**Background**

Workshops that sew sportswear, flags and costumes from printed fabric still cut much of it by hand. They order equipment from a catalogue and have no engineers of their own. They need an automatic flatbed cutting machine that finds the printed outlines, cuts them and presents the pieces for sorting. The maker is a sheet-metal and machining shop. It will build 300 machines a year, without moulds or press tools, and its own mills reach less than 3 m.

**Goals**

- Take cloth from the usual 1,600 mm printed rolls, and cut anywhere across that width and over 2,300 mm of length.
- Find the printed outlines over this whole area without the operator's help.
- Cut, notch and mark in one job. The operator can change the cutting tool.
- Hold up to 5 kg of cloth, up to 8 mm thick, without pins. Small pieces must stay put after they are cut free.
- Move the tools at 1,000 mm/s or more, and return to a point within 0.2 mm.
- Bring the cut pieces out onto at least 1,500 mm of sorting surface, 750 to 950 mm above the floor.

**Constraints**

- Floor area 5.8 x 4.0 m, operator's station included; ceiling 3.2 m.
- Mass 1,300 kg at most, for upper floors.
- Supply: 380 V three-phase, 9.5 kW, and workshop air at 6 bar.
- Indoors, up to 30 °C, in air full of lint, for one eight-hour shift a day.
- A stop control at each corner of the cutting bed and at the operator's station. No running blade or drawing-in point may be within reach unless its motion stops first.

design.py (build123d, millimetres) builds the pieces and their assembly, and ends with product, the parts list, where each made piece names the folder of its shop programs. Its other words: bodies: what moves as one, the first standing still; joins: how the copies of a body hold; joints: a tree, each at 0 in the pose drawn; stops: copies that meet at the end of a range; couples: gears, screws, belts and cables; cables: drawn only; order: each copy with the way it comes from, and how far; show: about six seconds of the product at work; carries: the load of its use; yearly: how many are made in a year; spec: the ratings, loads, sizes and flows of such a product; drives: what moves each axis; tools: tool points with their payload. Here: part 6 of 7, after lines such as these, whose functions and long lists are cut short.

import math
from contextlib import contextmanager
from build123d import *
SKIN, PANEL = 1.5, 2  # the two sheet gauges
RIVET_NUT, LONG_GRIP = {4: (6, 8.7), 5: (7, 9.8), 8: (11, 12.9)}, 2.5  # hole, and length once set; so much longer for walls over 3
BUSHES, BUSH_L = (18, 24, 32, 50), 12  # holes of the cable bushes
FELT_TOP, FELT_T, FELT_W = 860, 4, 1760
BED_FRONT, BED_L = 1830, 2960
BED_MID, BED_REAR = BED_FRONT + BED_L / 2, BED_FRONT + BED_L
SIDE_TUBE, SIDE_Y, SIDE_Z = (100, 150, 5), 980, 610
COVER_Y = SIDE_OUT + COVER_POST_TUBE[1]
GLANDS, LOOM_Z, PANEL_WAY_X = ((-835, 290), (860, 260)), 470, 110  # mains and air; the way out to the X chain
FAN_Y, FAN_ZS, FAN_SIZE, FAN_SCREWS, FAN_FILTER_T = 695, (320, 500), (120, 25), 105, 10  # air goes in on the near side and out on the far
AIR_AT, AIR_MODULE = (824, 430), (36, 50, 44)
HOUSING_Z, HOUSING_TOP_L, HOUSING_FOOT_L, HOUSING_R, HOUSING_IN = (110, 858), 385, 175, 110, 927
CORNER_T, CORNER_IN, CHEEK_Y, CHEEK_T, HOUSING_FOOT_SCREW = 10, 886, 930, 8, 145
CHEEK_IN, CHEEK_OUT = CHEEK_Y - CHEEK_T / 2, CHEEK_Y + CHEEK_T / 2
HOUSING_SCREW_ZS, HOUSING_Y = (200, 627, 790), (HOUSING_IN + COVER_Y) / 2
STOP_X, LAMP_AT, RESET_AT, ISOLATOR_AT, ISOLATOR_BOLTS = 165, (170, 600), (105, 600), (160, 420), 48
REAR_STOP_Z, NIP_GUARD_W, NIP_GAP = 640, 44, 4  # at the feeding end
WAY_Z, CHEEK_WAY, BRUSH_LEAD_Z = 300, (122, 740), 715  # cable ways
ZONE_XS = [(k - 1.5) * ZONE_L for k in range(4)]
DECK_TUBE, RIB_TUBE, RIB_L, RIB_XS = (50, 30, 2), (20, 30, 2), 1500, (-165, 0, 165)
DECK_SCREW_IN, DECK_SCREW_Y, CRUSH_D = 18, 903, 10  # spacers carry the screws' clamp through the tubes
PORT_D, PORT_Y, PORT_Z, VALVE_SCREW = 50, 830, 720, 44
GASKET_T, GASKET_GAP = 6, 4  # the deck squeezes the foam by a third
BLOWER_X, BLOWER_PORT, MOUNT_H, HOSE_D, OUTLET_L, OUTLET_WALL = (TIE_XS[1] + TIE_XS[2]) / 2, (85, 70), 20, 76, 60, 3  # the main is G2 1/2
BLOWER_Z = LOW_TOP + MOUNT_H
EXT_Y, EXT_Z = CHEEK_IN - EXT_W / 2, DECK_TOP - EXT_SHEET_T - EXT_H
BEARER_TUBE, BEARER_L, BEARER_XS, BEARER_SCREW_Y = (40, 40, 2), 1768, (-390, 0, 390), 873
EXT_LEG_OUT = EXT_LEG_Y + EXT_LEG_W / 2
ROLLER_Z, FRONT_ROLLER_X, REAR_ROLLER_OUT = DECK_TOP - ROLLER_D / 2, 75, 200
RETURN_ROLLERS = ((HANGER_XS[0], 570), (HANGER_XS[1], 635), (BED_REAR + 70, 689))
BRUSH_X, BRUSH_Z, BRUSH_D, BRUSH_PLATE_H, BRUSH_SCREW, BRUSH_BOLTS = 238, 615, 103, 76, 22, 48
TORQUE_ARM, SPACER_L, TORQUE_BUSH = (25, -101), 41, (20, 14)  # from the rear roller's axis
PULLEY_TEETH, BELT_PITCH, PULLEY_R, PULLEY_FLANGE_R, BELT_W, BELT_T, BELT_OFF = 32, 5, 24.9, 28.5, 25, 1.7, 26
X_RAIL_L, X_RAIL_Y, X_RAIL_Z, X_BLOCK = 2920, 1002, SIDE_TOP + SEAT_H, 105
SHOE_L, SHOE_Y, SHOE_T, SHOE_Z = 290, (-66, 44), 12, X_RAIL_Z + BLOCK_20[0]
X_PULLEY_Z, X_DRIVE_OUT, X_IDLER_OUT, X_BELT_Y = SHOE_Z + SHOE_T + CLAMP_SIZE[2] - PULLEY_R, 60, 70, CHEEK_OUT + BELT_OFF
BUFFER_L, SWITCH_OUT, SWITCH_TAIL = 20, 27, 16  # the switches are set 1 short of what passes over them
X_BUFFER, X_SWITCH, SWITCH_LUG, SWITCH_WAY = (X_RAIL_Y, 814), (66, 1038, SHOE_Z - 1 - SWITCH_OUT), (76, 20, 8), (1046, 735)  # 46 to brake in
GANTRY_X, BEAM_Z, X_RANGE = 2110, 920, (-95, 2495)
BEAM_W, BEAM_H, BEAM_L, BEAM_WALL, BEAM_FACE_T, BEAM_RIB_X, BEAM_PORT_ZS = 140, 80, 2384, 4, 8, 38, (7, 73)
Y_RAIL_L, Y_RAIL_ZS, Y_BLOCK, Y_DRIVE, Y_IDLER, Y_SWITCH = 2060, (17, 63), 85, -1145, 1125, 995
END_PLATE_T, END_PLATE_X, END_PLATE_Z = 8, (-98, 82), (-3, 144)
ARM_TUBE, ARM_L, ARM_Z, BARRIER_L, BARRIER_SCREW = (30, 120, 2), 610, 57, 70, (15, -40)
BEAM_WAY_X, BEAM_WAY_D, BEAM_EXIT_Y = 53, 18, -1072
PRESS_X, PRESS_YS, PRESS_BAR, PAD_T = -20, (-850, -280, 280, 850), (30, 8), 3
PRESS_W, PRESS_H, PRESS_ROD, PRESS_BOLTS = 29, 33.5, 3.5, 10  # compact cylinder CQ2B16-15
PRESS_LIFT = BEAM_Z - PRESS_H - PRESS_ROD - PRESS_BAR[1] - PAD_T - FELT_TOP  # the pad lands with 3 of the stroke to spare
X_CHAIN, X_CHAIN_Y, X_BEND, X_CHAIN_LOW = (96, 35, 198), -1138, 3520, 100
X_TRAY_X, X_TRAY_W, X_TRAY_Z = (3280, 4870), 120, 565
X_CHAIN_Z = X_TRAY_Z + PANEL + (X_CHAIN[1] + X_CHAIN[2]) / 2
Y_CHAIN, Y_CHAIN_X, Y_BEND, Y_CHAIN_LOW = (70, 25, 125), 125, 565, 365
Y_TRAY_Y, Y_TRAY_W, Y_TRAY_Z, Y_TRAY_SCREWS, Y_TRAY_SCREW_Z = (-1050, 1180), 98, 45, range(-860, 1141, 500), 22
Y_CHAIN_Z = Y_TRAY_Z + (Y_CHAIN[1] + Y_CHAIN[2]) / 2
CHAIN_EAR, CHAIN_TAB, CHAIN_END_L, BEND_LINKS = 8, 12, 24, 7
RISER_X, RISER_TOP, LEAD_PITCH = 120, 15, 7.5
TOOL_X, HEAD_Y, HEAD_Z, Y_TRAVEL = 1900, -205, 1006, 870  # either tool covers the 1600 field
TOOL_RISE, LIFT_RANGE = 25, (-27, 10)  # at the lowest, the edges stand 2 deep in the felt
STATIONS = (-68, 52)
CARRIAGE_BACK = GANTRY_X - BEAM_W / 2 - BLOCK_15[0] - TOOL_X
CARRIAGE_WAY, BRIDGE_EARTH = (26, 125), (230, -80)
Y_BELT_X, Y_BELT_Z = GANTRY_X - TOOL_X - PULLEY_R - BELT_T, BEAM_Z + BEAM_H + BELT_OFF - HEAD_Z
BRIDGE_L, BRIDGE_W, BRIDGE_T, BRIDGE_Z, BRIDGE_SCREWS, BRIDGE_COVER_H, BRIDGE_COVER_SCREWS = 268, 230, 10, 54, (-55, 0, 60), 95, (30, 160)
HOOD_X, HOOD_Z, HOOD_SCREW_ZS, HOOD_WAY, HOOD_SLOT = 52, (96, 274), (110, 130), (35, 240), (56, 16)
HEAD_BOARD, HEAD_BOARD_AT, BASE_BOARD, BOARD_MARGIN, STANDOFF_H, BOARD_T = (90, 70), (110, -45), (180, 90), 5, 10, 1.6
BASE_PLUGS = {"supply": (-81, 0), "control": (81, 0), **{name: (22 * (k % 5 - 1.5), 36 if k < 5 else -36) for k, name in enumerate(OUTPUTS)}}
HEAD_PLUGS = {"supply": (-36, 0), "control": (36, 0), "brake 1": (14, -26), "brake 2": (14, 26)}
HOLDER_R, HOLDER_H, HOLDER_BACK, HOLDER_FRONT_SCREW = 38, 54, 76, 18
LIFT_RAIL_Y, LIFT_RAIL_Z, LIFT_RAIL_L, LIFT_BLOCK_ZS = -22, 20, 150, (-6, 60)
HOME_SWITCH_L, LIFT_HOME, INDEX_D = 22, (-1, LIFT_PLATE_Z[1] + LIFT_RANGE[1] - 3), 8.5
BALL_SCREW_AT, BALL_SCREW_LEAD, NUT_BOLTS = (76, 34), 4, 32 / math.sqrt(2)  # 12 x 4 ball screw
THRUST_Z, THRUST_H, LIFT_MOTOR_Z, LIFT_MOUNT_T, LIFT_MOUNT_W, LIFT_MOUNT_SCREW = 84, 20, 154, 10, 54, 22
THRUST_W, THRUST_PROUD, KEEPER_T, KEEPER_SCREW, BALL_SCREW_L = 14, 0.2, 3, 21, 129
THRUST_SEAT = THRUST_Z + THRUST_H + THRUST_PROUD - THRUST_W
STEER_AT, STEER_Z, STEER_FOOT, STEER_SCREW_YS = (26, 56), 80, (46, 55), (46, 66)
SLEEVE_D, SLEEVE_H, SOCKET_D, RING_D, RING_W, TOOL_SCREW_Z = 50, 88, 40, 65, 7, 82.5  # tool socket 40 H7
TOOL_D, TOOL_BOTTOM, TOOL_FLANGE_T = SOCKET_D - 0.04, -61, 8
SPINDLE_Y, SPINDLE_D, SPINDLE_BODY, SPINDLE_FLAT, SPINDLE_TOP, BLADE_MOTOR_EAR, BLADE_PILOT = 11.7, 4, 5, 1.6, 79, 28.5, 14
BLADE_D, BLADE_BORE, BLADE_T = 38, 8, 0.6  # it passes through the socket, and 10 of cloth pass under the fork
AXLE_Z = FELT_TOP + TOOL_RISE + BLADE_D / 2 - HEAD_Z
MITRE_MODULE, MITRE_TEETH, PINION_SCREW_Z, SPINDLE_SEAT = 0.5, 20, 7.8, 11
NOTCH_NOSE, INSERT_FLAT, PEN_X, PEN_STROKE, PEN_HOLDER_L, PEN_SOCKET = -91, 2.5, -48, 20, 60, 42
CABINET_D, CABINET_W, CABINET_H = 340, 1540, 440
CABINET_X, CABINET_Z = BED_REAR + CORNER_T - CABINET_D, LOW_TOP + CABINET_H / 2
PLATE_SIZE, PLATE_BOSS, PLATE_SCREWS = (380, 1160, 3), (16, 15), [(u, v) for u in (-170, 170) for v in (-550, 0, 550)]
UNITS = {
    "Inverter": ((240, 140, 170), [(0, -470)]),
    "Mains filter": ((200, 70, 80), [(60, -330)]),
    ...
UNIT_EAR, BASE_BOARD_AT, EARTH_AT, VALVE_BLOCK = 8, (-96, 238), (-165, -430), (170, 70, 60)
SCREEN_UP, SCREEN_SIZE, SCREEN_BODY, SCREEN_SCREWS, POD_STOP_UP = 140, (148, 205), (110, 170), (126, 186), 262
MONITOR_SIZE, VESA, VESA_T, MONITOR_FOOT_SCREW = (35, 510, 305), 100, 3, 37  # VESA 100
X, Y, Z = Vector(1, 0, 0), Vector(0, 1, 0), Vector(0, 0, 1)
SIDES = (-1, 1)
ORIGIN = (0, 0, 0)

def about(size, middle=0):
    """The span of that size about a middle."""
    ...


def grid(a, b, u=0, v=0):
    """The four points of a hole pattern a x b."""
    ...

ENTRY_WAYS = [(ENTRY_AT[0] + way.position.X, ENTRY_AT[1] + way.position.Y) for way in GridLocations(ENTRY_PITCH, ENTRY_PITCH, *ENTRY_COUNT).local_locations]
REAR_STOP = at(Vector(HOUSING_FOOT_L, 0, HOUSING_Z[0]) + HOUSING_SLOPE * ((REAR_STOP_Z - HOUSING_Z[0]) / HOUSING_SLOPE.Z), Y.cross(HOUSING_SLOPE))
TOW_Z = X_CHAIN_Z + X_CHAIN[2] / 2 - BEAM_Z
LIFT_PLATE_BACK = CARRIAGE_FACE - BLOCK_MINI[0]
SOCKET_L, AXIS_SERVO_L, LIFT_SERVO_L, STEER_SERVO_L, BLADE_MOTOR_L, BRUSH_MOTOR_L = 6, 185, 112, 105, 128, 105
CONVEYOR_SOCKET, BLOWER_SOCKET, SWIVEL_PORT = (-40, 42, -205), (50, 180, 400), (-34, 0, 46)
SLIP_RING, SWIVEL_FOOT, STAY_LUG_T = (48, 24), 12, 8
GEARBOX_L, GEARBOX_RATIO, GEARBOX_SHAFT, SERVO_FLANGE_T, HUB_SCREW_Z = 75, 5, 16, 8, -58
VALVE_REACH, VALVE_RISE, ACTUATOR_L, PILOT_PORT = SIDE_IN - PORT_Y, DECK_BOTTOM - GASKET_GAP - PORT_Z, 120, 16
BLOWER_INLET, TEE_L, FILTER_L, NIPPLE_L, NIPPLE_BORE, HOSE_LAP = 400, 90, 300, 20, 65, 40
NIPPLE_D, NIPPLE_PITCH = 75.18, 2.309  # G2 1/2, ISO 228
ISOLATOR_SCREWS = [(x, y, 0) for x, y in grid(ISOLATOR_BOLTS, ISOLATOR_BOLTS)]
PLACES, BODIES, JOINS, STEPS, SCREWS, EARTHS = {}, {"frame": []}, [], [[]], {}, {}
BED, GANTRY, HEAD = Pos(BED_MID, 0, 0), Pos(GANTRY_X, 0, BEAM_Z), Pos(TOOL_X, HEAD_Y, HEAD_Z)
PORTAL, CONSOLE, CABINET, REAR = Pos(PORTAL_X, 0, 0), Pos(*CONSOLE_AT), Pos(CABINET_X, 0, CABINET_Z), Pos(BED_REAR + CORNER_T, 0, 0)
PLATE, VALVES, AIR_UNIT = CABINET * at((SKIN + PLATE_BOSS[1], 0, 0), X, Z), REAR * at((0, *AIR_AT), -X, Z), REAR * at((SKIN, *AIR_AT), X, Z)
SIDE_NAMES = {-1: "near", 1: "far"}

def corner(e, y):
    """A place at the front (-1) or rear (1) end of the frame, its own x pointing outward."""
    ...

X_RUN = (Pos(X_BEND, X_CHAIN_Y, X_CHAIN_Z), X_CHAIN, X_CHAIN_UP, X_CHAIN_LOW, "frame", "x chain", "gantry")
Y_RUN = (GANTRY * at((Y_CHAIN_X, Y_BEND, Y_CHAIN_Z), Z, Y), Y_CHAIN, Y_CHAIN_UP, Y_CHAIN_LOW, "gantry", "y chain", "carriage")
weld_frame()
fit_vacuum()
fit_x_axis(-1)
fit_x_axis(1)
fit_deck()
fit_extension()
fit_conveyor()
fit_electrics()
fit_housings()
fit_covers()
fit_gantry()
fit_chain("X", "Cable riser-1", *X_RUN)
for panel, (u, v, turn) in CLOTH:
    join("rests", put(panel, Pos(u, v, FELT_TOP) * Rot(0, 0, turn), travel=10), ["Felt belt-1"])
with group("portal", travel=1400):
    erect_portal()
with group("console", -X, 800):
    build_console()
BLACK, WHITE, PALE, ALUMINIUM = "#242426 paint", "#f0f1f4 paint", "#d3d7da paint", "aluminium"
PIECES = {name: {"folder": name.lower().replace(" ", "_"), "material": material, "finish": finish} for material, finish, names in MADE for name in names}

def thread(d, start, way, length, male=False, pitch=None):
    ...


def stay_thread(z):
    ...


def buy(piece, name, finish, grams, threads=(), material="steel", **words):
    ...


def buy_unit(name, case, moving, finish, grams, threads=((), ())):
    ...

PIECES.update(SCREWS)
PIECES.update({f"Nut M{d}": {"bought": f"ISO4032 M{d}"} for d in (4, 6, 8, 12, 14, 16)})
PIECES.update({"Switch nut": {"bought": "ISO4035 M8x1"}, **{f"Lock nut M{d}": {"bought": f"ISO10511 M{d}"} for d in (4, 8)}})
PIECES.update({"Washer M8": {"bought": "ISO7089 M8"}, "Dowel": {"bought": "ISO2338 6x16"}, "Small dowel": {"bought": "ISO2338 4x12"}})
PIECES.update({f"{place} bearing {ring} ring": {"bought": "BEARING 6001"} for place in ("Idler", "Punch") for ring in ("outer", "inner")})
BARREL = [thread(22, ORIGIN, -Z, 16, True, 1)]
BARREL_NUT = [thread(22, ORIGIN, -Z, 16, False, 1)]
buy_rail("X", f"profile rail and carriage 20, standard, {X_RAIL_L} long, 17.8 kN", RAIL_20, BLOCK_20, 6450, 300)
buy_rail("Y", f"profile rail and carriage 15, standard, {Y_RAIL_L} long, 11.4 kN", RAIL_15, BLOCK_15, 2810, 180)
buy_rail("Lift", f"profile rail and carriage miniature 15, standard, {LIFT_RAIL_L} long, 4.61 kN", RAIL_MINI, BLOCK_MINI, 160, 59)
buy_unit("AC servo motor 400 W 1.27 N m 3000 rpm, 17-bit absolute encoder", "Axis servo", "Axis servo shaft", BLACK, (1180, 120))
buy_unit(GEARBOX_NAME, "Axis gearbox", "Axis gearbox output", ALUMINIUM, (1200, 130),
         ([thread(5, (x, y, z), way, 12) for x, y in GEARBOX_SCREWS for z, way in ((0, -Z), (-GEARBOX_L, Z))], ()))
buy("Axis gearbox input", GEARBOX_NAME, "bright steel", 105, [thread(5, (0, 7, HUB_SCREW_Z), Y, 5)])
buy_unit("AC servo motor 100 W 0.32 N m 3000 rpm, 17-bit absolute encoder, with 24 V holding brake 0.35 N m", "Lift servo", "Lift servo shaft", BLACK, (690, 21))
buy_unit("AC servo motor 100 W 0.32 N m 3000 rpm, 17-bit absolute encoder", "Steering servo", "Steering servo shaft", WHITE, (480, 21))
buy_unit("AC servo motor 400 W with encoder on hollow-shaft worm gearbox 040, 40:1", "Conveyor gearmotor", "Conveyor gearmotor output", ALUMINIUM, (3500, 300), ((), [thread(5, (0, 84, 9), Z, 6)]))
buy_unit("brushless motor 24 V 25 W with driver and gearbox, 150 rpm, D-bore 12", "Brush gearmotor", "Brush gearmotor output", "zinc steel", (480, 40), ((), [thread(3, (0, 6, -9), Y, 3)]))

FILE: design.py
buy_unit("brushless motor 48 V 150 W 12000 rpm with Hall encoder", "Blade motor", "Blade motor shaft", ALUMINIUM, (795, 4.4), ([thread(12, (0, -SPINDLE_Y, BLADE_MOTOR_L), -Z, 10, False, 1)], ()))
buy_unit("compact air cylinder CQ2B 16 x 15, double acting, 6 bar, inside thread M4", "Presser cylinder", "Presser rod", ALUMINIUM, (48, 12), ((), [thread(4, (0, 0, -PRESS_H - PRESS_ROD), Z, 8)]))
buy_unit("air cylinder 10 x 20, 6 bar, spring return", "Pen cylinder", "Pen rod", ALUMINIUM, (50, 12), ((), [thread(4, ORIGIN, -Z, 8, True)]))
buy_unit("oval flange bearing unit UCFL205, bore 25", "Roller bearing housing", "Roller bearing insert", "grey steel", (470, 130), ((), [thread(5, (0, 12.5, 31), Y, 4.5)]))
buy_unit("oval flange bearing unit KFL001, bore 12", "Brush bearing housing", "Brush bearing insert", "zinc steel", (55, 20), ((), [thread(3, (0, 6, 14), Y, 3)]))
buy_unit("thin section bearing 50 x 65 x 7, radial, sealed, 6.1 kN", "Sleeve bearing outer ring", "Sleeve bearing inner ring", "ground steel", (30, 21))
buy_unit("double-row angular contact ball bearing 3200, 10 x 30 x 14", "Thrust bearing outer ring", "Thrust bearing inner ring", "ground steel", (38, 12))
buy_unit("ball bearing 604-2RS, 4 x 12 x 4, sealed, 0.96 kN", "Blade bearing outer ring", "Blade bearing inner ring", "ground steel", (1.6, 0.6))
buy_unit("miniature ball bearing MR74-2RS, 4 x 7 x 2.5, sealed", "Axle bearing outer ring", "Axle bearing inner ring", "ground steel", (0.3, 0.1))
buy_unit("pancake slip ring, 3 ways of 10 A and 5 for signals, 1000 rpm, plug M12", "Slip ring", "Slip ring rotor", "#4a5468 paint", (70, 40), ([stay_thread(1)], [thread(12, ORIGIN, -Z, 8, True, 1)]))
buy_unit("brass rotary air union M16, 1500 rpm", "Air swivel", "Air swivel stem", "brass", (250, 70), ([stay_thread(SWIVEL_FOOT)], [thread(16, ORIGIN, -Z, 12, True)]))
buy_unit("air vane motor for the rotating punch, nose M16", "Punch motor", "Punch motor shaft", WHITE, (365, 15), ([thread(16, ORIGIN, -Z, 12, True)], ()))
buy_unit(f"ball screw and nut 12 x 4, thread {BALL_SCREW_L} long, 8.8 kN", "Ball nut", "Ball screw", "grey steel", (137, 130),
         ((), [thread(10, (0, 0, THRUST_W), Z, 10, True, 1)]))
RETURN_NAME = "conveyor roller 50 x 1820 on ball bearings, axle 15 tapped M8"
buy("Return axle", RETURN_NAME, "zinc steel", 2500, [thread(8, (0, 0, s * CHEEK_IN), Z * -s, 16) for s in SIDES])
buy("Return roller", RETURN_NAME, BLACK, 3400)
buy("Bearing nut", "bearing lock nut M10 x 1", "blackened steel", 5, [thread(10, ORIGIN, Z, 7, False, 1)])
buy("Lift coupling", "slit beam coupling 8 x 8, 20 x 25", ALUMINIUM, 18, [thread(3, (-4, 0, z), -X, 6) for z in (4, 21)], ALUMINIUM)
buy("Spindle coupling", "slit beam coupling 4 x 4, 12 x 20", ALUMINIUM, 6, [thread(3, (-2, 0, z), -X, 4) for z in (4, 16)], ALUMINIUM)
buy("Drive pulley", f"timing pulley HTD 5M, 32 teeth, 25 mm belt, bore {GEARBOX_SHAFT}, keyway", ALUMINIUM, 155, [thread(5, (0, GEARBOX_SHAFT / 2, 4.5), Y, 10)], ALUMINIUM)
buy("Steering pinion", "timing pulley HTD 3M, 24 teeth, 9 mm belt, bore 8", ALUMINIUM, 14, [thread(3, (0, 4, 17), Y, 4)], ALUMINIUM)
buy("Steering pulley", "timing pulley HTD 3M, 72 teeth, 9 mm belt, bore 50", ALUMINIUM, 80, [thread(4, (-25, 0, 18.5), -X, 6)], ALUMINIUM)
buy("X belt", "timing belt HTD 5M, 5 mm pitch, 25 wide, polyurethane with steel cords, open, 6340 long", "black rubber", 760, material="rubber", flexible=True)
buy("Y belt", "timing belt HTD 5M, 5 mm pitch, 25 wide, polyurethane with steel cords, endless, 4700 long", "black rubber", 560, material="rubber", flexible=True)
buy("Steering belt", "timing belt HTD 3M, 3 mm pitch, 9 wide, endless, 276 long", "black rubber", 7, material="rubber", flexible=True)
buy("Felt belt", "porous polyester felt conveyor belt 4 x 1760 +0/-3, open, with finger ends for a hot splice on the machine", "#8f9296 felt", 32000, material="felt", flexible=True)
for axis, (_, (width, height, rise), upper, lower, *_), grams, end_grams in (("X", X_RUN, 1900, 55), ("Y", Y_RUN, 850, 35)):
    buy(f"{axis} chain", f"energy chain {height} x {width}, R{rise / 2:.0f}, {upper + lower + math.pi * rise / 2:.0f} long", "black plastic", grams, material="PA6")
    for end in ("fixed", "moving"):
        buy(f"{axis} chain {end} end", f"{end} end bracket of an energy chain {height} x {width}", "black plastic", end_grams, material="PA6")
buy("Mitre gear", "mitre bevel gear module 0.5, 20 teeth, D-bore 4, hardened", "bright steel", 0.6)
buy("Mitre pinion", "mitre bevel gear module 0.5, 20 teeth, bore 4, hub tapped M3, hardened", "bright steel", 2.8, [thread(3, (-SPINDLE_D / 2, 0, PINION_SCREW_Z), -X, 2.8)])
buy("Gear shim", "shim ring 4 x 6, steel, picked from 0.1 to 0.3 in steps of 0.05", "bright steel", 0.03)
buy("Wave washer", "wave spring washer for bearing 604, 11.7 x 9.4 x 0.2, 25 N", "bright steel", 0.06, material="spring steel", flexible=True)
buy("Rotary blade", f"ten-sided hardened HSS rotary blade {BLADE_D} x {BLADE_BORE} x {BLADE_T}", "ground steel", 4.2)
buy("Lift buffer", "polyurethane buffer ring 30 x 13 x 18", "black rubber", 12, material="rubber")
buy("Stop pad", "self-adhesive polyurethane pad 25 x 20 x 3, 90 Shore A", "black rubber", 1.8, material="rubber")
buy("Notch blade", "hardened V notch blade, shank 6 with flat", "ground steel", 14)
buy("Pen", "plotter pen 8 x 86", "chrome", 8)
buy("Blade pot", "screw-top pot for spare blades, 28 x 21", "chrome", 14, material=ALUMINIUM)
buy("Circlip", "shaft circlip DIN 471 12 x 1, groove 11.5 x 1.1", "blackened steel", 0.5, material="spring steel")
BRUSH_NAME = "roller brush 103 x 1760, 12 rows, on a tube 50 x 2 with stub shafts 12, one with a flat"
buy("Cleaning brush", BRUSH_NAME, "#30302c plastic", 1800, material="PA6")
buy("Brush core", BRUSH_NAME, "zinc steel", 4800)
buy("Parallel key", "parallel key DIN 6885 A 6 x 6 x 40", "bright steel", 11)
buy("Torque bush", "torque arm bush 8 x 20 x 14, two steel sleeves with an elastic layer", "zinc steel", 16)
buy("Slot nut", "T-slot nut for profile, slot 8, M6", "zinc steel", 9, [thread(6, (0, 0, -0.6), -Z, 7.6)])
for size, (_, reach) in RIVET_NUT.items():
    buy(f"Rivet nut M{size}", f"blind rivet nut M{size}, countersunk head, sheet 0.5-3, steel", "zinc steel", size / 4, [thread(size, ORIGIN, -Z, reach)])
buy("Long rivet nut M5", "blind rivet nut M5, countersunk head, sheet 3-5.5, steel", "zinc steel", 1.5, [thread(5, ORIGIN, -Z, RIVET_NUT[5][1] + LONG_GRIP)])
buy("Tube plug", "tube end plug for tube 40 x 40 x 1-2.5", "white plastic", 9, material="polyethylene")
buy("Cable plug", "tube end plug for tube 40 x 40 x 1-2.5, with cable bush", "black plastic", 8, material="polyethylene")
buy("Guard plug", "tube end plug for tube 150 x 60 x 2-4", "grey plastic", 55, material="polyethylene")
buy("Strip plug", "flat ribbed plug for a hole of 50", "grey plastic", 5, material="polyethylene")
for size in BUSHES:
    buy(f"Cable bush {size}", f"open cable bush for a hole of {size}", "black plastic", size / 8, material="PA6")
buy("Oval bush", "open cable bush for a slot 56 x 16", "white plastic", 3, material="PA6")
buy("Belt clamp", "toothed clamp plate for timing belt HTD 5M, 25 wide", ALUMINIUM, 34, material=ALUMINIUM)
buy("Guide bush", "sintered bronze bush 12 x 16 x 20", "brass", 11.6, material="sintered bronze SINT-A50, oil-soaked")
buy("Toothed washer", "toothed lock washer DIN 6798 A 6.4", "zinc steel", 0.4)
for piece, reach in (("Deck spacer", DECK_TUBE[1]), ("Bearer spacer", BEARER_TUBE[1]), ("Guard spacer", FELT_T + NIP_GAP)):
    buy(piece, f"aluminium spacer {CRUSH_D} x 6.4 x {reach}", ALUMINIUM, reach / 8, material=ALUMINIUM)
buy("Standoff", "hexagon standoff M3 x 10, male and female", "brass", 2, [thread(3, ORIGIN, -Z, 6, True), thread(3, (0, 0, STANDOFF_H), -Z, 7)], "brass")
buy("Machine foot", "levelling foot M16 x 120, base 130, 1500 kg", "zinc steel", 1300, [thread(16, (0, 0, 27), Z, 118, True)])
buy("Middle foot", "levelling foot M16 x 120, base 80, 800 kg", "zinc steel", 600, [thread(16, (0, 0, 27), Z, 118, True)])
buy("Extension foot", "levelling foot M12 x 110, base 80, 500 kg", "chrome", 420, [thread(12, (0, 0, 27), Z, 108, True)])
buy("Portal foot", "levelling foot M12 x 50, base 70, 450 kg", "zinc steel", 300, [thread(12, (0, 0, 27), Z, 48, True)])
buy("Buffer", "rubber buffer 25 x 20, stud M6 x 18", "black rubber", 24, [thread(6, ORIGIN, -Z, 18, True)], "rubber")
buy("Blower mount", "rubber buffer mount 30 x 20 M8, two studs 20 mm", "black rubber", 50, [thread(8, ORIGIN, -Z, 20, True), thread(8, (0, 0, MOUNT_H), Z, 20, True)], "rubber")
buy("Limit switch", "inductive limit and home switch M8 x 1, 24 V, 2 mm on all metals", "chrome", 20, [thread(8, (0, 0, -SWITCH_TAIL), Z, SWITCH_TAIL + SWITCH_OUT, True, 1)])
buy("Home switch", "inductive home switch M8 x 1 x 22, 24 V, 2 mm on all metals", "chrome", 8, [thread(8, ORIGIN, Z, HOME_SWITCH_L, True, 1)])
buy("Light barrier", "infrared safety light barrier head, 24 V", "black plastic", 220, [thread(4, (-BARRIER_SCREW[0], -13, BARRIER_SCREW[1]), Y, 26)], ALUMINIUM)
buy("Zone valve", "angle seat vacuum valve DN50, piston for 6 bar, 24 V pilot, with flange O-ring", "grey plastic", 1100, material="PVC")
buy("Valve gasket", "self-adhesive closed-cell EPDM foam gasket 68 x 54 x 6", "black rubber", 1.2, material="foam")
buy("Blower", "side-channel vacuum blower 380 V 7.5 kW", ALUMINIUM, 68000, [thread(NIPPLE_D, (s * BLOWER_PORT[0], BLOWER_INLET, BLOWER_PORT[1]), -Y, 24, False, NIPPLE_PITCH) for s in SIDES], ALUMINIUM)
NIPPLE = thread(NIPPLE_D, ORIGIN, -Z, NIPPLE_L, True, NIPPLE_PITCH)
buy("Relief valve", "vacuum relief valve on a tee G2 1/2, opens at 0.3 bar, 500 m3/h", ALUMINIUM, 1500, [NIPPLE, thread(NIPPLE_D, (0, 0, TEE_L), -Z, NIPPLE_L + 4, False, NIPPLE_PITCH)], ALUMINIUM)
buy("Inlet filter", "inline vacuum filter G2 1/2 with clip-on bucket", BLACK, 4200, [NIPPLE])
buy("Silencer", "exhaust silencer G2 1/2", "zinc steel", 2600, [NIPPLE])
buy("Vacuum hose", f"spiral suction hose, bore {HOSE_D}", "grey plastic", 480, material="rubber", flexible=True)
buy("Exhaust hose", f"silicone hot air hose, bore {HOSE_D}, 200 C", "black rubber", 420, material="silicone", flexible=True)
buy("Hose clip", "worm-drive hose clip 70-90", "stainless steel", 16, flexible=True)
buy("Thumb screw", "knurled thumb screw M5 x 12, with collar, head 20 x 11.5", "stainless steel", 15.7, [thread(5, ORIGIN, -Z, 12, True)], "stainless steel 303")
buy("Inverter", "frequency inverter 380 V for a 7.5 kW motor, 17 A", "dark grey plastic", 4200, material="PC-ABS V0")
buy("Axis drive", "AC servo drive 220 V for 400 W, 2.8 A, 9 A peak", "dark grey plastic", 950, material="PC-ABS V0")
buy("Head drive", "AC servo drive 220 V for 100 W, 1.1 A, 3.5 A peak", "dark grey plastic", 750, material="PC-ABS V0")
buy("Blade driver", "brushless motor driver with its own 48 V supply, 5 A, 10 A peak, with brake resistor", "black plastic", 450, material="PC-ABS V0")
buy("Motion controller", "eight-axis Ethernet motion controller, 24 V", "black plastic", 700, material="PC-ABS V0")
buy("Breaker", "circuit breaker 380 V 32 A, four poles", "white plastic", 480, material="PA6 V0")
buy("Inverter breaker", "circuit breaker 380 V 25 A, three poles", "white plastic", 360, material="PA6 V0")
buy("Branch breakers", "circuit breakers 220 V: three of 10 A for the drives, two of 4 A for 24 V supply and console", "white plastic", 580, material="PA6 V0")
buy("Earth bar", "earth terminal block, 12 ways", "brass", 140, material="brass")
buy("Contactor", "contactor 380 V 32 A, coil 24 V", "grey plastic", 520, material="PA6 V0")
buy("Safety relay", "two-channel safety relay 24 V with manual reset, three instant and two delayed contacts of 6 A", "yellow plastic", 320, material="PA6 V0")
buy("Mains filter", "three-phase and neutral mains filter 380 V 36 A", "zinc steel", 1600)
buy("Power supply", "enclosed power supply 220 V to 24 V 10 A", "zinc steel", 900)
buy("Valve block", "air manifold with three 5/2 solenoid valves 24 V, a 1 bar regulator and four pilot outlets", ALUMINIUM, 1100, material=ALUMINIUM)
buy("Air unit", "air service unit: lockable venting shut-off valve, filter regulator 6 bar, dump valve 24 V", ALUMINIUM, 750, material=ALUMINIUM)
buy("Fan filter", "filter grille for a frame 120, with mat, IP54", "grey plastic", 60, material="ABS V0")
buy("Cable entry", "cable entry plate with 50 membrane grommets, IP65", "grey plastic", 220, material="PA6 V0")
buy("Door gasket", "self-adhesive closed-cell EPDM foam strip 10 x 6", "black rubber", 25, material="foam")
buy("Weld nut", "unplated steel weld nut DIN 929 M5", PALE, 2, [thread(5, ORIGIN, Z, GASKET_GAP)])
buy("Earth terminal", "earth ring terminal M6", "brass", 2, material="brass")
buy("Cable gland", "cable gland M25", "black plastic", 18, [thread(25, ORIGIN, -Z, 10, True, 1.5)], "PA6")
buy("Gland nut", "gland lock nut M25", "black plastic", 4, [thread(25, ORIGIN, Z, 6, False, 1.5)], "PA6")
buy("Console gland", "cable gland M32 with split insert for six leads", "black plastic", 30, [thread(32, ORIGIN, -Z, 10, True, 1.5)], "PA6")
buy("Console gland nut", "unplated steel weld nut M32 x 1.5", BLACK, 35, [thread(32, ORIGIN, Z, 7, False, 1.5)])
buy("Fan", "cabinet fan 24 V 4 W, 135 m3/h, frame 120 with closed corners", "black plastic", 170, material="PBT-GF30")
buy("Stop button", "emergency stop button 22 mm, 40 mm head, twist release", "#d0202c plastic", 35, BARREL, "PA6")
buy("Stop contacts", "contact block for emergency stop, 2 NC", "black plastic", 35, BARREL_NUT, "PA6")
buy("Stop guard", "guard collar 84 for emergency stop", "#f0d820 plastic", 45, material="PA6")
buy("Stop collar", "legend ring 60 for emergency stop", "#f0d820 plastic", 6, material="PA6")
ISOLATOR_NAME = "main isolator, rotary cam switch 400 V 32 A, 2 positions 0-1, 3-pole, lockable"
buy("Isolator knob", ISOLATOR_NAME, "#d86a10 plastic", 30, material="PA6")
buy("Isolator plate", ISOLATOR_NAME, "#d86a10 plastic", 35, material="PA6")
buy("Isolator", ISOLATOR_NAME, "grey plastic", 180, [thread(4, point, -Z, 12) for point in ISOLATOR_SCREWS], "PA6 V0")
buy("Signal lamp", "green LED signal lamp 24 V 0.5 W", "#20d090 plastic", 30, BARREL, "PC")
buy("Lamp holder", "terminal block for a 22 mm signal lamp", "black plastic", 20, BARREL_NUT, "PA6")
buy("Reset button", "green lit push button 22 mm", "#20d090 plastic", 25, BARREL, "PC")
buy("Reset contacts", "contact block for a push button, 1 NO, with LED 24 V", "black plastic", 25, BARREL_NUT, "PA6")
buy("LED lamp", "LED bar lamp 24 V 30 W, 20 x 2560", "chrome", 620, material=ALUMINIUM)
buy("Lamp clip", "tube clip 20", "white plastic", 12, material="PA6")
buy("Lamp cap", "push-on end cap for an LED bar of 20", "grey plastic", 6, material="polyethylene")
buy("Camera", "SLR camera 45 megapixels with 10 mm lens, 122 x 100 degrees", "black plastic", 1900, [thread(6.35, ORIGIN, -X, 8, False, 1.27)], ALUMINIUM)
buy("Camera screw", "camera screw 1/4-20 UNC", "chrome", 20, [thread(6.35, ORIGIN, -Z, 10, True, 1.27)])
buy("Computer", "tower computer 220 V 200 W", "#3a3c3e paint", 6500)
buy("Touch screen", "7 inch touch panel 24 V", "dark grey plastic", 520, [thread(4, (x, y, 0), Z, 6.8) for x, y in grid(*SCREEN_SCREWS)], ALUMINIUM)
buy("Touch glass", "7 inch touch panel 24 V", "white plastic", 40, material="glass")

for panel, colour in (("front", "#0a9fd8"), ("hem", "#0a9fd8"), ("sleeve", "#1c6ea8"), ("gusset", "#1c6ea8"), ("yoke", "#54386e")):
    PIECES[f"Shirt {panel}"] = {"bought": "polyester jersey, the work being cut", "material": "fabric", "finish": f"{colour} fabric", "prop": True}
buy("Monitor", "22 inch monitor 220 V 25 W, VESA 100", "black plastic", 2900, [thread(4, (0, y, z), -X, 9) for y, z in grid(VESA, VESA)])


# ---------------------------------------------------------------- joints, couples and drives

JOINTS, COUPLES, DRIVES = [], [], []


def joint(name, kind, on, moves, point, axis, span=None, **words):
    JOINTS.append({"name": name, "type": kind, "on": on, "moves": moves, "at": list(point), "axis": list(axis), **({"range": list(span)} if span else {}), **words})


def wheel(body, on, point, axis, drive, between, **words):
    """A body that turns all round and follows another joint."""
    joint(body, "hinge", on, body, point, axis)
    COUPLES.append({"follows": body, "drive": drive, "between": between, **words})


def drive(name, piece, moving, n, rated, peak, speed, **words):
    DRIVES.append({"joint": name, "by": [f"{piece}-{n}", f"{moving}-{n}"], "rated": rated, "peak": peak, "speed": speed, **words})


PULLEY_TURN = 360 / (PULLEY_TEETH * BELT_PITCH)
joint("x", "slide", "frame", "gantry", (GANTRY_X, -X_RAIL_Y, SHOE_Z), X, X_RANGE)
joint("y", "slide", "gantry", "carriage", (TOOL_X + CARRIAGE_BACK, HEAD_Y, BEAM_Z + BEAM_H / 2), Y, about(2 * Y_TRAVEL, -HEAD_Y))
for n, s in enumerate(SIDES, 1):
    pulley = f"{SIDE_NAMES[s]} x pulley"
    wheel(pulley, "frame", (BED_REAR + X_DRIVE_OUT, s * X_BELT_Y, X_PULLEY_Z), Y, "x", [f"Drive pulley-{n}", f"Belt clamp-{2 * n}"], belt=f"X belt-{n}", ratio=PULLEY_TURN)
    wheel(f"{SIDE_NAMES[s]} x idler", "frame", (BED_FRONT - X_IDLER_OUT, s * X_BELT_Y, X_PULLEY_Z), Y, pulley, [f"Idler pulley-{n}", f"Drive pulley-{n}"], belt=f"X belt-{n}")
wheel("y pulley", "gantry", (GANTRY_X, Y_DRIVE, HEAD_Z + Y_BELT_Z), -Z, "y", ["Drive pulley-3", "Belt clamp-5"], belt="Y belt-1", ratio=PULLEY_TURN)
wheel("y idler", "gantry", (GANTRY_X, Y_IDLER, HEAD_Z + Y_BELT_Z), -Z, "y pulley", ["Idler pulley-3", "Drive pulley-3"], belt="Y belt-1")
for n, (name, on) in enumerate((("near x", "frame"), ("far x", "frame"), ("y", "gantry")), 1):
    wheel(f"{name} rotor", on, PLACES["Axis gearbox"][n - 1].position, Y if on == "frame" else -Z, f"{name} pulley",
          [f"Axis gearbox input-{n}", f"Axis gearbox output-{n}"], ratio=GEARBOX_RATIO, unit=True)
for axis, (place, *_, still, bend, _), way, span in (("X", X_RUN, X, X_RANGE), ("Y", Y_RUN, Y, about(2 * Y_TRAVEL, -HEAD_Y))):  # a bend rolls in its tray, half as far as its axis
    joint(bend, "slide", still, bend, place.position, way, [end / 2 for end in span], lifts_off=True)
    COUPLES.append({"follows": bend, "drive": axis.lower(), "ratio": 0.5, "cable": True})
drive("x", "Axis servo", "Axis servo shaft", 1, 470, 1400, 1200)  # the sum of two motors: Axis servo-2 on the far side gives half
drive("y", "Axis servo", "Axis servo shaft", 3, 235, 700, 1200)
for n, v in enumerate(STATIONS, 1):
    axis = Vector(TOOL_X, HEAD_Y + v, HEAD_Z)
    joint(f"z{n}", "slide", "carriage", f"lift {n}", axis + Vector(LIFT_PLATE_BACK, LIFT_RAIL_Y, HOLDER_H / 2), Z, LIFT_RANGE)
    joint(f"c{n}", "hinge", f"lift {n}", f"sleeve {n}", axis, Z)  # endless, through slip ring and air swivel
    wheel(f"ball screw {n}", "carriage", axis + Vector(*BALL_SCREW_AT, THRUST_SEAT), Z, f"z{n}", [f"Ball screw-{n}", f"Ball nut-{n}"], ratio=-360 / BALL_SCREW_LEAD, unit=True)
    wheel(f"steering rotor {n}", f"lift {n}", axis + Vector(*STEER_AT, STEER_Z), Z, f"c{n}", [f"Steering pinion-{n}", f"Steering pulley-{n}"], belt=f"Steering belt-{n}")
    drive(f"z{n}", "Lift servo", "Lift servo shaft", n, 450, 500, 200, brake=True)  # its peak is capped in the drive, to spare the bearing keeper
    drive(f"c{n}", "Steering servo", "Steering servo shaft", n, 0.9, 2.7, 3600)
BLADE_AT = Vector(TOOL_X, HEAD_Y + STATIONS[0], HEAD_Z + AXLE_Z)
joint("blade", "hinge", "sleeve 1", "blade", BLADE_AT, -Y)  # the cut tightens its nut
wheel("spindle", "sleeve 1", BLADE_AT + Y * SPINDLE_Y, Z, "blade", ["Mitre pinion-1", "Mitre gear-1"], ratio=-1)
drive("blade", "Blade motor", "Blade motor shaft", 1, 0.11, 0.3, 72000)
joint("pen", "slide", "lift 1", "pen", (TOOL_X + PEN_X, BLADE_AT.Y, HEAD_Z), Z, (-PEN_STROKE, 0))
drive("pen", "Pen cylinder", "Pen rod", 1, 40, 47, 200)  # at 6 bar; it writes at 1 bar
joint("presser", "slide", "gantry", "presser", (GANTRY_X + PRESS_X, PRESS_YS[0], BEAM_Z - PRESS_H), Z, (-PRESS_LIFT, 0))
drive("presser", "Presser cylinder", "Presser rod", 1, 100, 120, 100)  # one of four cylinders that push together
joint("conveyor", "hinge", "frame", "drive roller", (BED_REAR + REAR_ROLLER_OUT, 0, ROLLER_Z), -Y)
drive("conveyor", "Conveyor gearmotor", "Conveyor gearmotor output", 1, 35, 70, 280)
wheel("front roller", "frame", (FRONT_ROLLER_X, 0, ROLLER_Z), -Y, "conveyor", ["Roller tube-1", "Roller tube-2"], belt="Felt belt-1")
for n, (u, v) in enumerate(RETURN_ROLLERS, 1):
    wheel(f"return roller {n}", "frame", (u, 0, v), -Y, "conveyor", [f"Return roller-{n}", "Roller tube-2"], belt="Felt belt-1", crossed=n == 2)
joint("brush", "hinge", "frame", "brush", (BRUSH_X, 0, BRUSH_Z), Y)
drive("brush", "Brush gearmotor", "Brush gearmotor output", 1, 1.2, 3, 900)
joint("isolator", "hinge", "frame", "isolator", PLACES["Isolator knob"][0].position, -Y, (0, 90), holds_by=["Isolator knob-1", "Isolator-1"])
joint("punch", "hinge", "frame", "punch", PLACES["Punch body"][0].position, Z)  # parked, so nothing drives it


# ---------------------------------------------------------------- cables and air lines

CABLES = []  # their ties and trunking are left out
AIR, GREY, ORANGE, EARTH = "blue plastic", "grey plastic", "#e07818 plastic", "#9ac020 plastic"
LANE_Y, LOOM_X, WIRING_X, TURN_IN = 895, CABINET_X - 70, CABINET_X + 260, 90  # the looms behind the cabinet, and the plane in front of its units
FREE_WAYS = list(ENTRY_WAYS)
X_SLOTS = [(u, v) for v in (0, 1, -1) for u in (-2, 0, 1, 2, -1)] + [(u, -0.5) for u in (-0.5, 0.5, 1.5)]
CHAIN_SLOTS = [(LEAD_PITCH * u, LEAD_PITCH * v) for u, v in X_SLOTS]
Y_SLOTS = {**{k: (k % 4 - 1.5, k // 4 - 0.5) for k in range(8)}, 15: (0, 0), 16: (1, 0)}


def spot(frame, *point):
    return (frame * Pos(*point)).position


def lead(d, *way, finish="black rubber"):
    """A cable along corners (x, y, z, and a radius if not 3.5 d); a body's name stands before the corners that it carries."""
    body, corners, through = "frame", [], []
    for item in way:
        if isinstance(item, str):
            body = item
        else:
            x, y, z, r = (*item, 3.5 * d)[:4]
            corners.append((body, Vector(x, y, z), r))
    runs = [b[1] - a[1] for a, b in zip(corners, corners[1:])]
    room = [run.length * (1 if k in (0, len(runs) - 1) else 0.5) for k, run in enumerate(runs)]
    for (body, point, r), before, after, *space in zip(corners, runs[:1] + runs, runs + runs[-1:], [0] + room, room + [0]):
        back = min(r * math.tan(math.radians(before.get_angle(after)) / 2), *space)
        for heading, s in ((before.normalized(), -1), (after.normalized(), 1)):
            end = point + heading * (s * back)
            if not through or (end - Vector(through[-1][1])).length > 0.5:
                through.append([body, [round(c, 1) for c in end], [round(c, 3) for c in heading]])
    CABLES.append({"d": d, "finish": finish, "through": through})


def beside(line, offset):
    """The line that runs beside a loom's middle line, starting at that offset."""
    points, offset = [Vector(p) for p in line], Vector(offset)
    ways = [(b - a).normalized() for a, b in zip(points, points[1:])]
    out = [points[0] + offset]
    for point, a, b in zip(points[1:], ways, ways[1:] + ways[-1:]):
        mitre = (a + b).normalized()
        out.append(point + offset - a * (offset.dot(mitre) / a.dot(mitre)))
        offset -= mitre * (2 * offset.dot(mitre))
    return out


def terminal(unit, end, n=1, across=0):
    """A place on the lower (-1) or upper (1) strip of a unit on the electrical plate, or of the valve block."""
    (length, _, height), places = UNITS.get(unit, (VALVE_BLOCK, None))
    foot = PLATE * Pos(*places[n - 1], PLATE_SIZE[2]) if places else VALVES
    return spot(foot, end * (length / 2 - 12), across, height)


def plug(name):
    return spot(PLATE * Pos(*BASE_BOARD_AT, PLATE_SIZE[2] + STANDOFF_H + BOARD_T), *BASE_PLUGS[name], 0)


def head_plug(name):
    return spot(HEAD * Pos(CARRIAGE_BACK, 0, BRIDGE_Z + BRIDGE_T + STANDOFF_H + BOARD_T) * Pos(*HEAD_BOARD_AT, 0), *HEAD_PLUGS[name], 0)


def into(start, *loom):
    """From a terminal out through the next free way of the cable entry, or from a port of the valve block, to a loom behind the cabinet."""
    if start.Y > CABINET_W / 2:
        return [start, (LOOM_X, start.Y, start.Z), *loom]
    _, y, z = spot(CABINET, 0, *FREE_WAYS.pop(0))
    return [start, (WIRING_X, start.Y, start.Z), (WIRING_X, y, z), (LOOM_X, y, z), *loom]


def link(d, a, b, finish=GREY):
    x = max(a.X, b.X, PLATE.position.X + 155) + 4 * d
    lead(d, a, (x, a.Y, a.Z), (x, b.Y, b.Z), b, finish=finish)


def in_chain(run, across, inward):
    """From a chain's fixed end round its bend to its moving end."""
    place, size, upper, lower, still, bend, moving = run
    r = size[2] / 2 - inward
    return [still, spot(place, -lower, across, -r), bend, *[(*spot(place, r, across, s * r), r) for s in SIDES], moving, spot(place, -upper, across, r)]


def to_housing(start, e, s, across, up):
    """From the plate through the corner plate at the front (-1) or rear (1), near (-1) or far (1)."""
    x, y, z, lane = BED_MID + e * (BED_L / 2 - TURN_IN) + across, s * SIDE_Y + across, LOOM_Z - 30 + up, s * LANE_Y + across
    along = [(LOOM_X + across, lane, z + 130), (x, lane, z + 130)] if e < 0 else [(LOOM_X + across, lane, z)]
    return into(start, *along, (x, lane, z), (x, y, z), (x, y, WAY_Z + up))


def to_gantry(start, slot):
    """From the plate through the side panel and the X chain."""
    across, inward = CHAIN_SLOTS[slot]
    low, turn, out = X_CHAIN_Z - X_CHAIN[2] / 2, X_TRAY_X[0] - 50, BED_MID + PANEL_WAY_X
    loom = beside([(X_TRAY_X[0], X_CHAIN_Y, low), (turn, X_CHAIN_Y, low), (turn, X_CHAIN_Y, LOOM_Z), (out, X_CHAIN_Y, LOOM_Z), (out, -LANE_Y, LOOM_Z),
                   (LOOM_X, -LANE_Y, LOOM_Z), (LOOM_X, 0, LOOM_Z)], (0, across, inward))
    return into(start, *loom[-2:0:-1]) + in_chain(X_RUN, across, inward)[2:]


def up_riser(start, slot, z):
    across, inward = CHAIN_SLOTS[slot]
    return to_gantry(start, slot) + [spot(GANTRY, RISER_X - 28 - inward, X_CHAIN_Y + across, level) for level in (TOW_Z - inward, z)]


def to_head(start, slot):
    """On through the Y chain, into the bridge."""
    across, inward = [LEAD_PITCH * c for c in Y_SLOTS[slot]]
    z = Y_CHAIN_Z - Y_CHAIN[2] / 2 + inward
    way = up_riser(start, slot, z)
    return way + [way[-1] + Y * 100, spot(GANTRY, Y_CHAIN_X - across, Y_TRAY_Y[0] + 200, z), *in_chain(Y_RUN, across, inward)]


def in_hood(way, y, row, z):
    """Through the carriage plate, and up between the lift motors."""
    last, level, x = way[-1] - HEAD.position, CARRIAGE_WAY[1] + row * LEAD_PITCH, BALL_SCREW_AT[0] + 2 * row
    return way + [spot(HEAD, *p) for p in ((last.X, y, last.Z), (CARRIAGE_BACK + 20, y, level), (x, y, level), (x, y, z))]


def wire_mains():
    y, z = GLANDS[0]
    back = Vector(BED_REAR + ISOLATOR_AT[0], 60 - COVER_Y, ISOLATOR_AT[1])
    inlet, outlet = [[(BED_REAR + 40, -SIDE_Y, WAY_Z - 10 * i), (back.X + 14 * i, back.Y + 50, WAY_Z - 10 * i), back + (14 * i, 50, 0), back + X * (14 * i)] for i in (1, -1)]
    lead(14, (BED_REAR + 340, y, 7), (BED_REAR + 110, y, 7), (BED_REAR + 110, y, z), (BED_REAR - 55, y, z), (BED_REAR - 55, -SIDE_Y, z), *inlet)
    lead(14, *to_housing(terminal("Breaker", -1), 1, -1, 0, 10), *outlet)
    box = spot(BED * Pos(BLOWER_X + SOCKET_L, 0, BLOWER_Z), *BLOWER_SOCKET)
    lead(14, *into(terminal("Inverter", -1), (LOOM_X, box.Y, box.Z)), box, finish=ORANGE)
    for d, a, b in ((12, terminal("Breaker", 1), terminal("Mains filter", 1)),
                    (12, terminal("Mains filter", -1), terminal("Contactor", 1)),
                    (10, terminal("Contactor", -1, across=-10), terminal("Inverter breaker", 1)),
                    (10, terminal("Inverter breaker", -1), terminal("Inverter", 1)),
                    (10, terminal("Contactor", -1, across=10), terminal("Branch breakers", -1, across=-18)),
                    (8, terminal("Mains filter", -1, across=20), terminal("Branch breakers", -1, across=27)),
                    (6, terminal("Branch breakers", 1, across=18), terminal("Power supply", -1))):
        link(d, a, b, "black rubber")
    axes, heads = [[(unit, n) for n in (1, 2, 3, 4)] for unit in ("Axis drive", "Head drive")]
    heads.append(("Blade driver", 1))
    chains = [(7, terminal("Branch breakers", 1, across=18 * k - 36), 10, drives) for k, drives in enumerate((axes[:2], axes[2:], heads))]  # a phase each
    for d, source, across, drives in chains + [(4, terminal("Motion controller", 1, across=30), -10, (axes + heads)[::-1])]:  # and the bus, from drive to drive
        stops = [source, *[terminal(unit, 1, n, across) for unit, n in drives]]
        for a, b in zip(stops, stops[1:]):
            link(d, a, b)


def wire_controls():
    for k, z in enumerate(FAN_ZS):
        for s in SIDES:
            start, fan = terminal("Power supply", 1, across=36 + 10 * k + 2 * s), Vector(BED_REAR + CORNER_T - FAN_SIZE[1], FAN_SIZE[0] / 2 - 5 - FAN_Y, z + 36 + 2 * s)
            lead(2, start, (WIRING_X, start.Y, start.Z), (WIRING_X, fan.Y, fan.Z), fan, finish=GREY)
    link(5, terminal("Power supply", 1, across=-20), terminal("Motion controller", 1, across=-30))
    link(5, terminal("Power supply", 1), terminal("Safety relay", 1, across=6))
    link(5, terminal("Safety relay", 1, across=15), plug("supply"))
    link(4, terminal("Safety relay", 1, across=-6), terminal("Motion controller", 1, across=-45))
    link(4, terminal("Safety relay", 1), terminal("Contactor", 1, across=18))
    link(6, terminal("Motion controller", 1, across=-10), plug("control"))
    link(4, terminal("Motion controller", 1, across=10), terminal("Inverter", 1, across=-40))
    for k, name in enumerate(("pen", "presser", "notcher")):
        lead(4, *into(plug(name)), *into(terminal("Valve block", 1, across=10 * k + 8))[::-1], finish=GREY)


def pipe_air():
    (y, z), (w, height, depth) = GLANDS[1], AIR_MODULE
    inlet, outlet, coil = spot(AIR_UNIT, -height / 2, w, depth / 2), spot(AIR_UNIT, 0, -w, depth), spot(AIR_UNIT, height / 2 + 15, -w, depth / 2 + 14)
    port = terminal("Valve block", -1, across=27)
    lead(10, (BED_REAR + 340, inlet.Y, 5), (inlet.X, inlet.Y, 5), inlet, finish=AIR)
    lead(8, outlet, outlet + X * 30, (outlet.X + 30, y, z + 3), (port.X - 40, y, z + 3), port - X * 40, port, finish=AIR)
    lead(4, *into(terminal("Safety relay", 1, across=-15), (LOOM_X, y, z - 4)), (outlet.X + 40, y, z - 4), (outlet.X + 40, coil.Y, coil.Z), coil, finish=GREY)  # dump valve
    for k, x in enumerate(ZONE_XS):  # each zone valve has its coil lead and its pilot air, round the felt's edge
        for d, start, up, finish in ((4, plug(f"zone {k + 1}"), 0, GREY), (6, terminal("Valve block", 1, across=-8 * k - 2), PILOT_PORT, AIR)):
            end, lane, level = spot(BED, x, PORT_Y - ACTUATOR_L - SOCKET_L * bool(up), PORT_Z + up), LANE_Y + up / 2, SIDE_Z - 10 + 7 * k
            round_felt = [(end.X + 80 + up, lane, level), (end.X + 80 + up, lane, end.Z), end + (80 + up, -30, 0), end - Y * 30]
            lead(d, *into(start, (LOOM_X, lane, level)), *round_felt, end, finish=finish)


def lug(name, *reach):
    """Corners over an earth terminal, so far out from its face, and the wire's end on it."""
    return [spot(EARTHS[name], 8, 0, z) for z in (*reach, 2)]


def wire_earths():  # the mains cable's earth core reaches the bar from beside the breaker
    ways = [terminal("Earth bar", e, across=y) for e in SIDES for y in (-30, -10, 10, 30)]
    link(4, terminal("Breaker", -1, across=-25), ways[4], EARTH)
    link(4, ways[0], *lug("plate"), EARTH)
    over, end = lug("panel", 70)
    lead(4, ways[5], (over.X, ways[5].Y, ways[5].Z), over, end, finish=EARTH)
    for start, name, across in ((ways[1], "frame", 4), (ways[2], "housing", -4)):
        over, end = lug(name, 50)
        lead(4, *to_housing(start, 1, -1, 15, across), (over.X, 15 - SIDE_Y, WAY_Z + across), over, end, finish=EARTH)
    way = up_riser(ways[6], 17, RISER_TOP + 15)
    over, end = lug("beam", 25)
    lead(4, *way, (way[-1].X, over.Y, way[-1].Z), (way[-1].X, over.Y, over.Z), over, end, finish=EARTH)
    way, (end,) = to_head(ways[7], 16), lug("head")
    lead(3.5, *way, (way[-1].X, end.Y + 60, way[-1].Z), (end.X, end.Y, way[-1].Z), end, finish=EARTH)

def wire_bed():
    for n, s in enumerate(SIDES, 1):
        x, z = BED_REAR + CHEEK_WAY[0], CHEEK_WAY[1]
        motor = Vector(BED_REAR + X_DRIVE_OUT, s * (CHEEK_IN - AXIS_SERVO_L - SOCKET_L), X_PULLEY_Z)
        lead(8, *to_housing(terminal("Axis drive", -1, n), 1, s, -15 * s, 0), (x, s * (SIDE_Y - 15), WAY_Z), (x, s * (SIDE_Y - 15), z),
             (x, motor.Y - s * 40, z), motor - Y * (s * 40), motor, finish=ORANGE)
        contacts = Vector(BED_FRONT - STOP_X, s * (SIDE_Y + 10), HOUSING_Z[1] - SKIN - 45)
        lead(5, *to_housing(terminal("Safety relay", -1, across=3 * s), -1, s, 10 * s, 0), (contacts.X, contacts.Y, WAY_Z), contacts, finish=GREY)
        behind, contacts = [spot(corner(1, s * HOUSING_Y) * REAR_STOP, 0, 0, -SKIN - depth) for depth in (75, 45)]
        lead(5, *to_housing(terminal("Safety relay", -1, across=13 * s), 1, s, -10, -14), (BED_REAR + 60, s * SIDE_Y - 10, WAY_Z - 14), behind, contacts, finish=GREY)
        for e in SIDES:
            tail = Vector(BED_MID + e * (BED_L / 2 - X_SWITCH[0]), s * X_SWITCH[1], X_SWITCH[2] - SWITCH_TAIL)
            way = Vector(BED_MID + e * (BED_L / 2 + 46), s * SWITCH_WAY[0], SWITCH_WAY[1])
            lead(3, *to_housing(terminal("Motion controller", e, across=45 + 3 * s), e, s, 16 * s, 6), (way.X, s * (SIDE_Y + 16), WAY_Z + 6), way, (tail.X, way.Y, way.Z), tail, finish=GREY)
    motor = Vector(BED_REAR + REAR_ROLLER_OUT, CHEEK_OUT + SPACER_L, ROLLER_Z - SOCKET_L) + CONVEYOR_SOCKET
    lead(8, *to_housing(terminal("Axis drive", -1, 4), 1, 1, 10, 10), (motor.X, SIDE_Y + 10, WAY_Z + 10), motor - Z * 80, motor, finish=ORANGE)
    for start, (x, z), across, up in ((plug("signal"), LAMP_AT, -16, -6), (terminal("Safety relay", -1, across=17), RESET_AT, -10, 15)):
        holder, rise = Vector(BED_REAR + x, 30 - COVER_Y, z), (BED_REAR + x - 45, across - SIDE_Y)
        lead(4, *to_housing(start, 1, -1, across, up), (*rise, WAY_Z + up), (*rise, z), (holder.X, rise[1], z), holder, finish=GREY)
    motor, x = Vector(BRUSH_X, EXT_LEG_OUT + BRUSH_MOTOR_L + SOCKET_L, BRUSH_Z), BED_FRONT - CHEEK_WAY[0]
    lead(5, *to_housing(plug("brush"), -1, 1, -10, 8), (x, SIDE_Y - 10, WAY_Z + 8), (x, SIDE_Y - 10, BRUSH_LEAD_Z), (x, EXT_Y, BRUSH_LEAD_Z),
         (BRUSH_X + 30, EXT_Y, BRUSH_LEAD_Z), (BRUSH_X + 30, EXT_Y, BRUSH_Z + 60), motor + (30, 25, 60), motor + Y * 25, motor)


def draw_chain_runs():  # the side bands of the chains' straight runs, and the rungs next to the X chain's bend
    for place, (width, height, rise), upper, lower, still, bend, moving in (X_RUN, Y_RUN):
        d = 0.8 * height
        for y in about(width - d):
            for body, reach, z in ((still, lower, -rise / 2), (moving, upper, rise / 2)):
                lead(d, body, spot(place, -reach, y, z), bend, spot(place, 0, y, z), finish="black plastic")
    width, height, rise = X_CHAIN
    for k in range(10):
        x = -(k + 0.5) * math.pi * rise / 2 / BEND_LINKS
        lead(8, "x chain", *[spot(X_RUN[0], x, y, (rise + height) / 2 - 1) for y in about(width - 8)], finish="dark grey plastic")


def wire_gantry():
    motor = spot(GANTRY, 0, X_CHAIN_Y - LEAD_PITCH, BEAM_H - BEAM_WALL - AXIS_SERVO_L - SOCKET_L)
    lead(8, *to_gantry(terminal("Axis drive", -1, 3), 9), (motor.X, motor.Y, BEAM_Z + TOW_Z - LEAD_PITCH), motor, finish=ORANGE)
    for slot, across, z in ((8, -5, -6), (14, 5, 8 - PRESS_H)):  # down and up, from cylinder to cylinder
        way = up_riser(terminal("Valve block", -1, across=across), slot, RISER_TOP + 15)
        x, y = way[-1].X - GANTRY_X, Y_TRAY_Y[0] - 15
        lead(4, *way, *[spot(GANTRY, *p) for p in ((x, y, RISER_TOP + 15), (x, y, z), (x, PRESS_YS[0], z), (PRESS_X + PRESS_W / 2, PRESS_YS[0], z))], finish=AIR)
        for a, b in zip(PRESS_YS, PRESS_YS[1:]):
            lead(4, "gantry", *[spot(GANTRY, PRESS_X + PRESS_W / 2 + out, v, z) for out, v in ((0, a + 7), (20, a + 7), (20, b), (0, b))])
    arm, head = BEAM_L / 2 + END_PLATE_T + ARM_TUBE[0] / 2, ARM_L / 2 - 30
    for s in SIDES:
        z = BEAM_H / 2 + 2 * s
        for slot, unit, x, rest in ((12 + s, "Safety relay", BEAM_WAY_X + 1, [(head, s * arm, z)]),
                                    (11 + s, "Motion controller", BEAM_WAY_X - 3, [(-BEAM_WAY_X, s * arm, z), (-BEAM_WAY_X, s * (Y_SWITCH + 160), z),
                                                                                   (-43, s * (Y_SWITCH + 70), z), (-43, s * Y_SWITCH, z), (SWITCH_TAIL - BEAM_W / 2, s * Y_SWITCH, z)])):
            way = up_riser(terminal(unit, -1, across=8 * s), slot, z)
            lead(3, *way, *[spot(GANTRY, *p) for p in ((way[-1].X - GANTRY_X, BEAM_EXIT_Y + x - BEAM_WAY_X, z), (x, BEAM_EXIT_Y + x - BEAM_WAY_X, z), (x, s * arm, z), *rest)], finish=GREY)
        lead(3, "gantry", *[spot(GANTRY, e * head, s * arm, ARM_Z) for e in SIDES], finish=GREY)


def wire_head():
    lane, out = CARRIAGE_WAY[0], HOOD_WAY[1]
    for unit, name, slot in (("Safety relay", "supply", 6), ("Motion controller", "control", 15)):
        way, board = to_head(terminal(unit, -1, across=-17), slot), head_plug(name)
        lead(3.5, *way, (way[-1].X, board.Y, way[-1].Z), (board.X, board.Y, way[-1].Z), board, finish=GREY)
    for n, s in enumerate(SIDES, 1):
        reach = STATIONS[n - 1] - s * (19 + SOCKET_L)
        lift = spot(HEAD, BALL_SCREW_AT[0], BALL_SCREW_AT[1] + reach, LIFT_MOTOR_Z + LIFT_SERVO_L - 12)
        lead(6, *in_hood(to_head(terminal("Head drive", -1, n), 3 * n - 3), lane + 13 * s, 0, lift.Z - HEAD_Z), lift, finish=ORANGE)
        brake = head_plug(f"brake {n}")
        lead(3, *in_hood(["carriage", brake, brake + Z * (40 - 5 * s)], lane + 8 * s, 1.5, lift.Z - HEAD_Z), lift + X * 3, finish=GREY)
        steer, y = spot(HEAD, STEER_AT[0], STEER_AT[1] + reach, STEER_Z + STEER_SERVO_L - 12), lane + 12 + 3.5 * s
        lead(6, *in_hood(to_head(terminal("Head drive", -1, n + 2), 3 * n + 1), y, -1, out), spot(HEAD, STEER_AT[0], y, out), f"lift {n}", (steer.X, HEAD_Y + y, steer.Z), steer)
        tail = spot(HEAD, LIFT_PLATE_BACK + 1 + HOME_SWITCH_L, STATIONS[n - 1] + LIFT_HOME[0], LIFT_HOME[1])  # each home switch joins its servo's lead at the plug
        lead(2.5, *in_hood(["carriage", tail, tail + X * 55], lane + 9 * s, -2, lift.Z - HEAD_Z), lift - X * 4, finish=GREY)
        tail, rise = spot(HEAD, 0, STATIONS[n - 1] + SLEEVE_D / 2 + 1 + HOME_SWITCH_L, HOLDER_H / 2), Vector(-18, 12, 0)
        over, end = tail + rise, steer + (-5.5, s * SOCKET_L / 2, 0)
        lead(2.5, f"lift {n}", tail, tail + Y * rise.Y, over, (over.X, over.Y, end.Z), (over.X, end.Y, end.Z), end)
    top = SLEEVE_H + TOOL_FLANGE_T
    ring = spot(HEAD, 2 - SLIP_RING[0] / 2 - SOCKET_L, STATIONS[0], top + BLADE_MOTOR_L + SLIP_RING[1] / 2)
    lead(5, *in_hood(to_head(terminal("Blade driver", -1), 1), lane - 5, 0, out), (*spot(HEAD, -70, lane - 5, out), 40), "lift 1", (*(ring - X * 42), 40), ring)
    port = spot(HEAD, PEN_X, STATIONS[0], 52)
    lead(4, *in_hood(to_head(terminal("Valve block", -1, across=-20), 5), lane - 12, -1, out), (*spot(HEAD, PEN_X - 10, lane - 12, out), 40),
         "lift 1", (*(port + Z * 70), 40), port)
    port = spot(HEAD * Pos(0, STATIONS[1], top), *SWIVEL_PORT)
    loop = [(*spot(HEAD, x, y, z), r) for x, y, z, r in ((0, lane + 2, out, 60), (-125, 90, out - 20, 80), (-125, 90, 60, 32), (-56, STATIONS[1], 60, 32))]
    lead(4, *in_hood(to_head(terminal("Valve block", -1, across=20), 2), lane + 2, 0, out), *loop[:2], "lift 2", *loop[2:], port - X * 22, port)
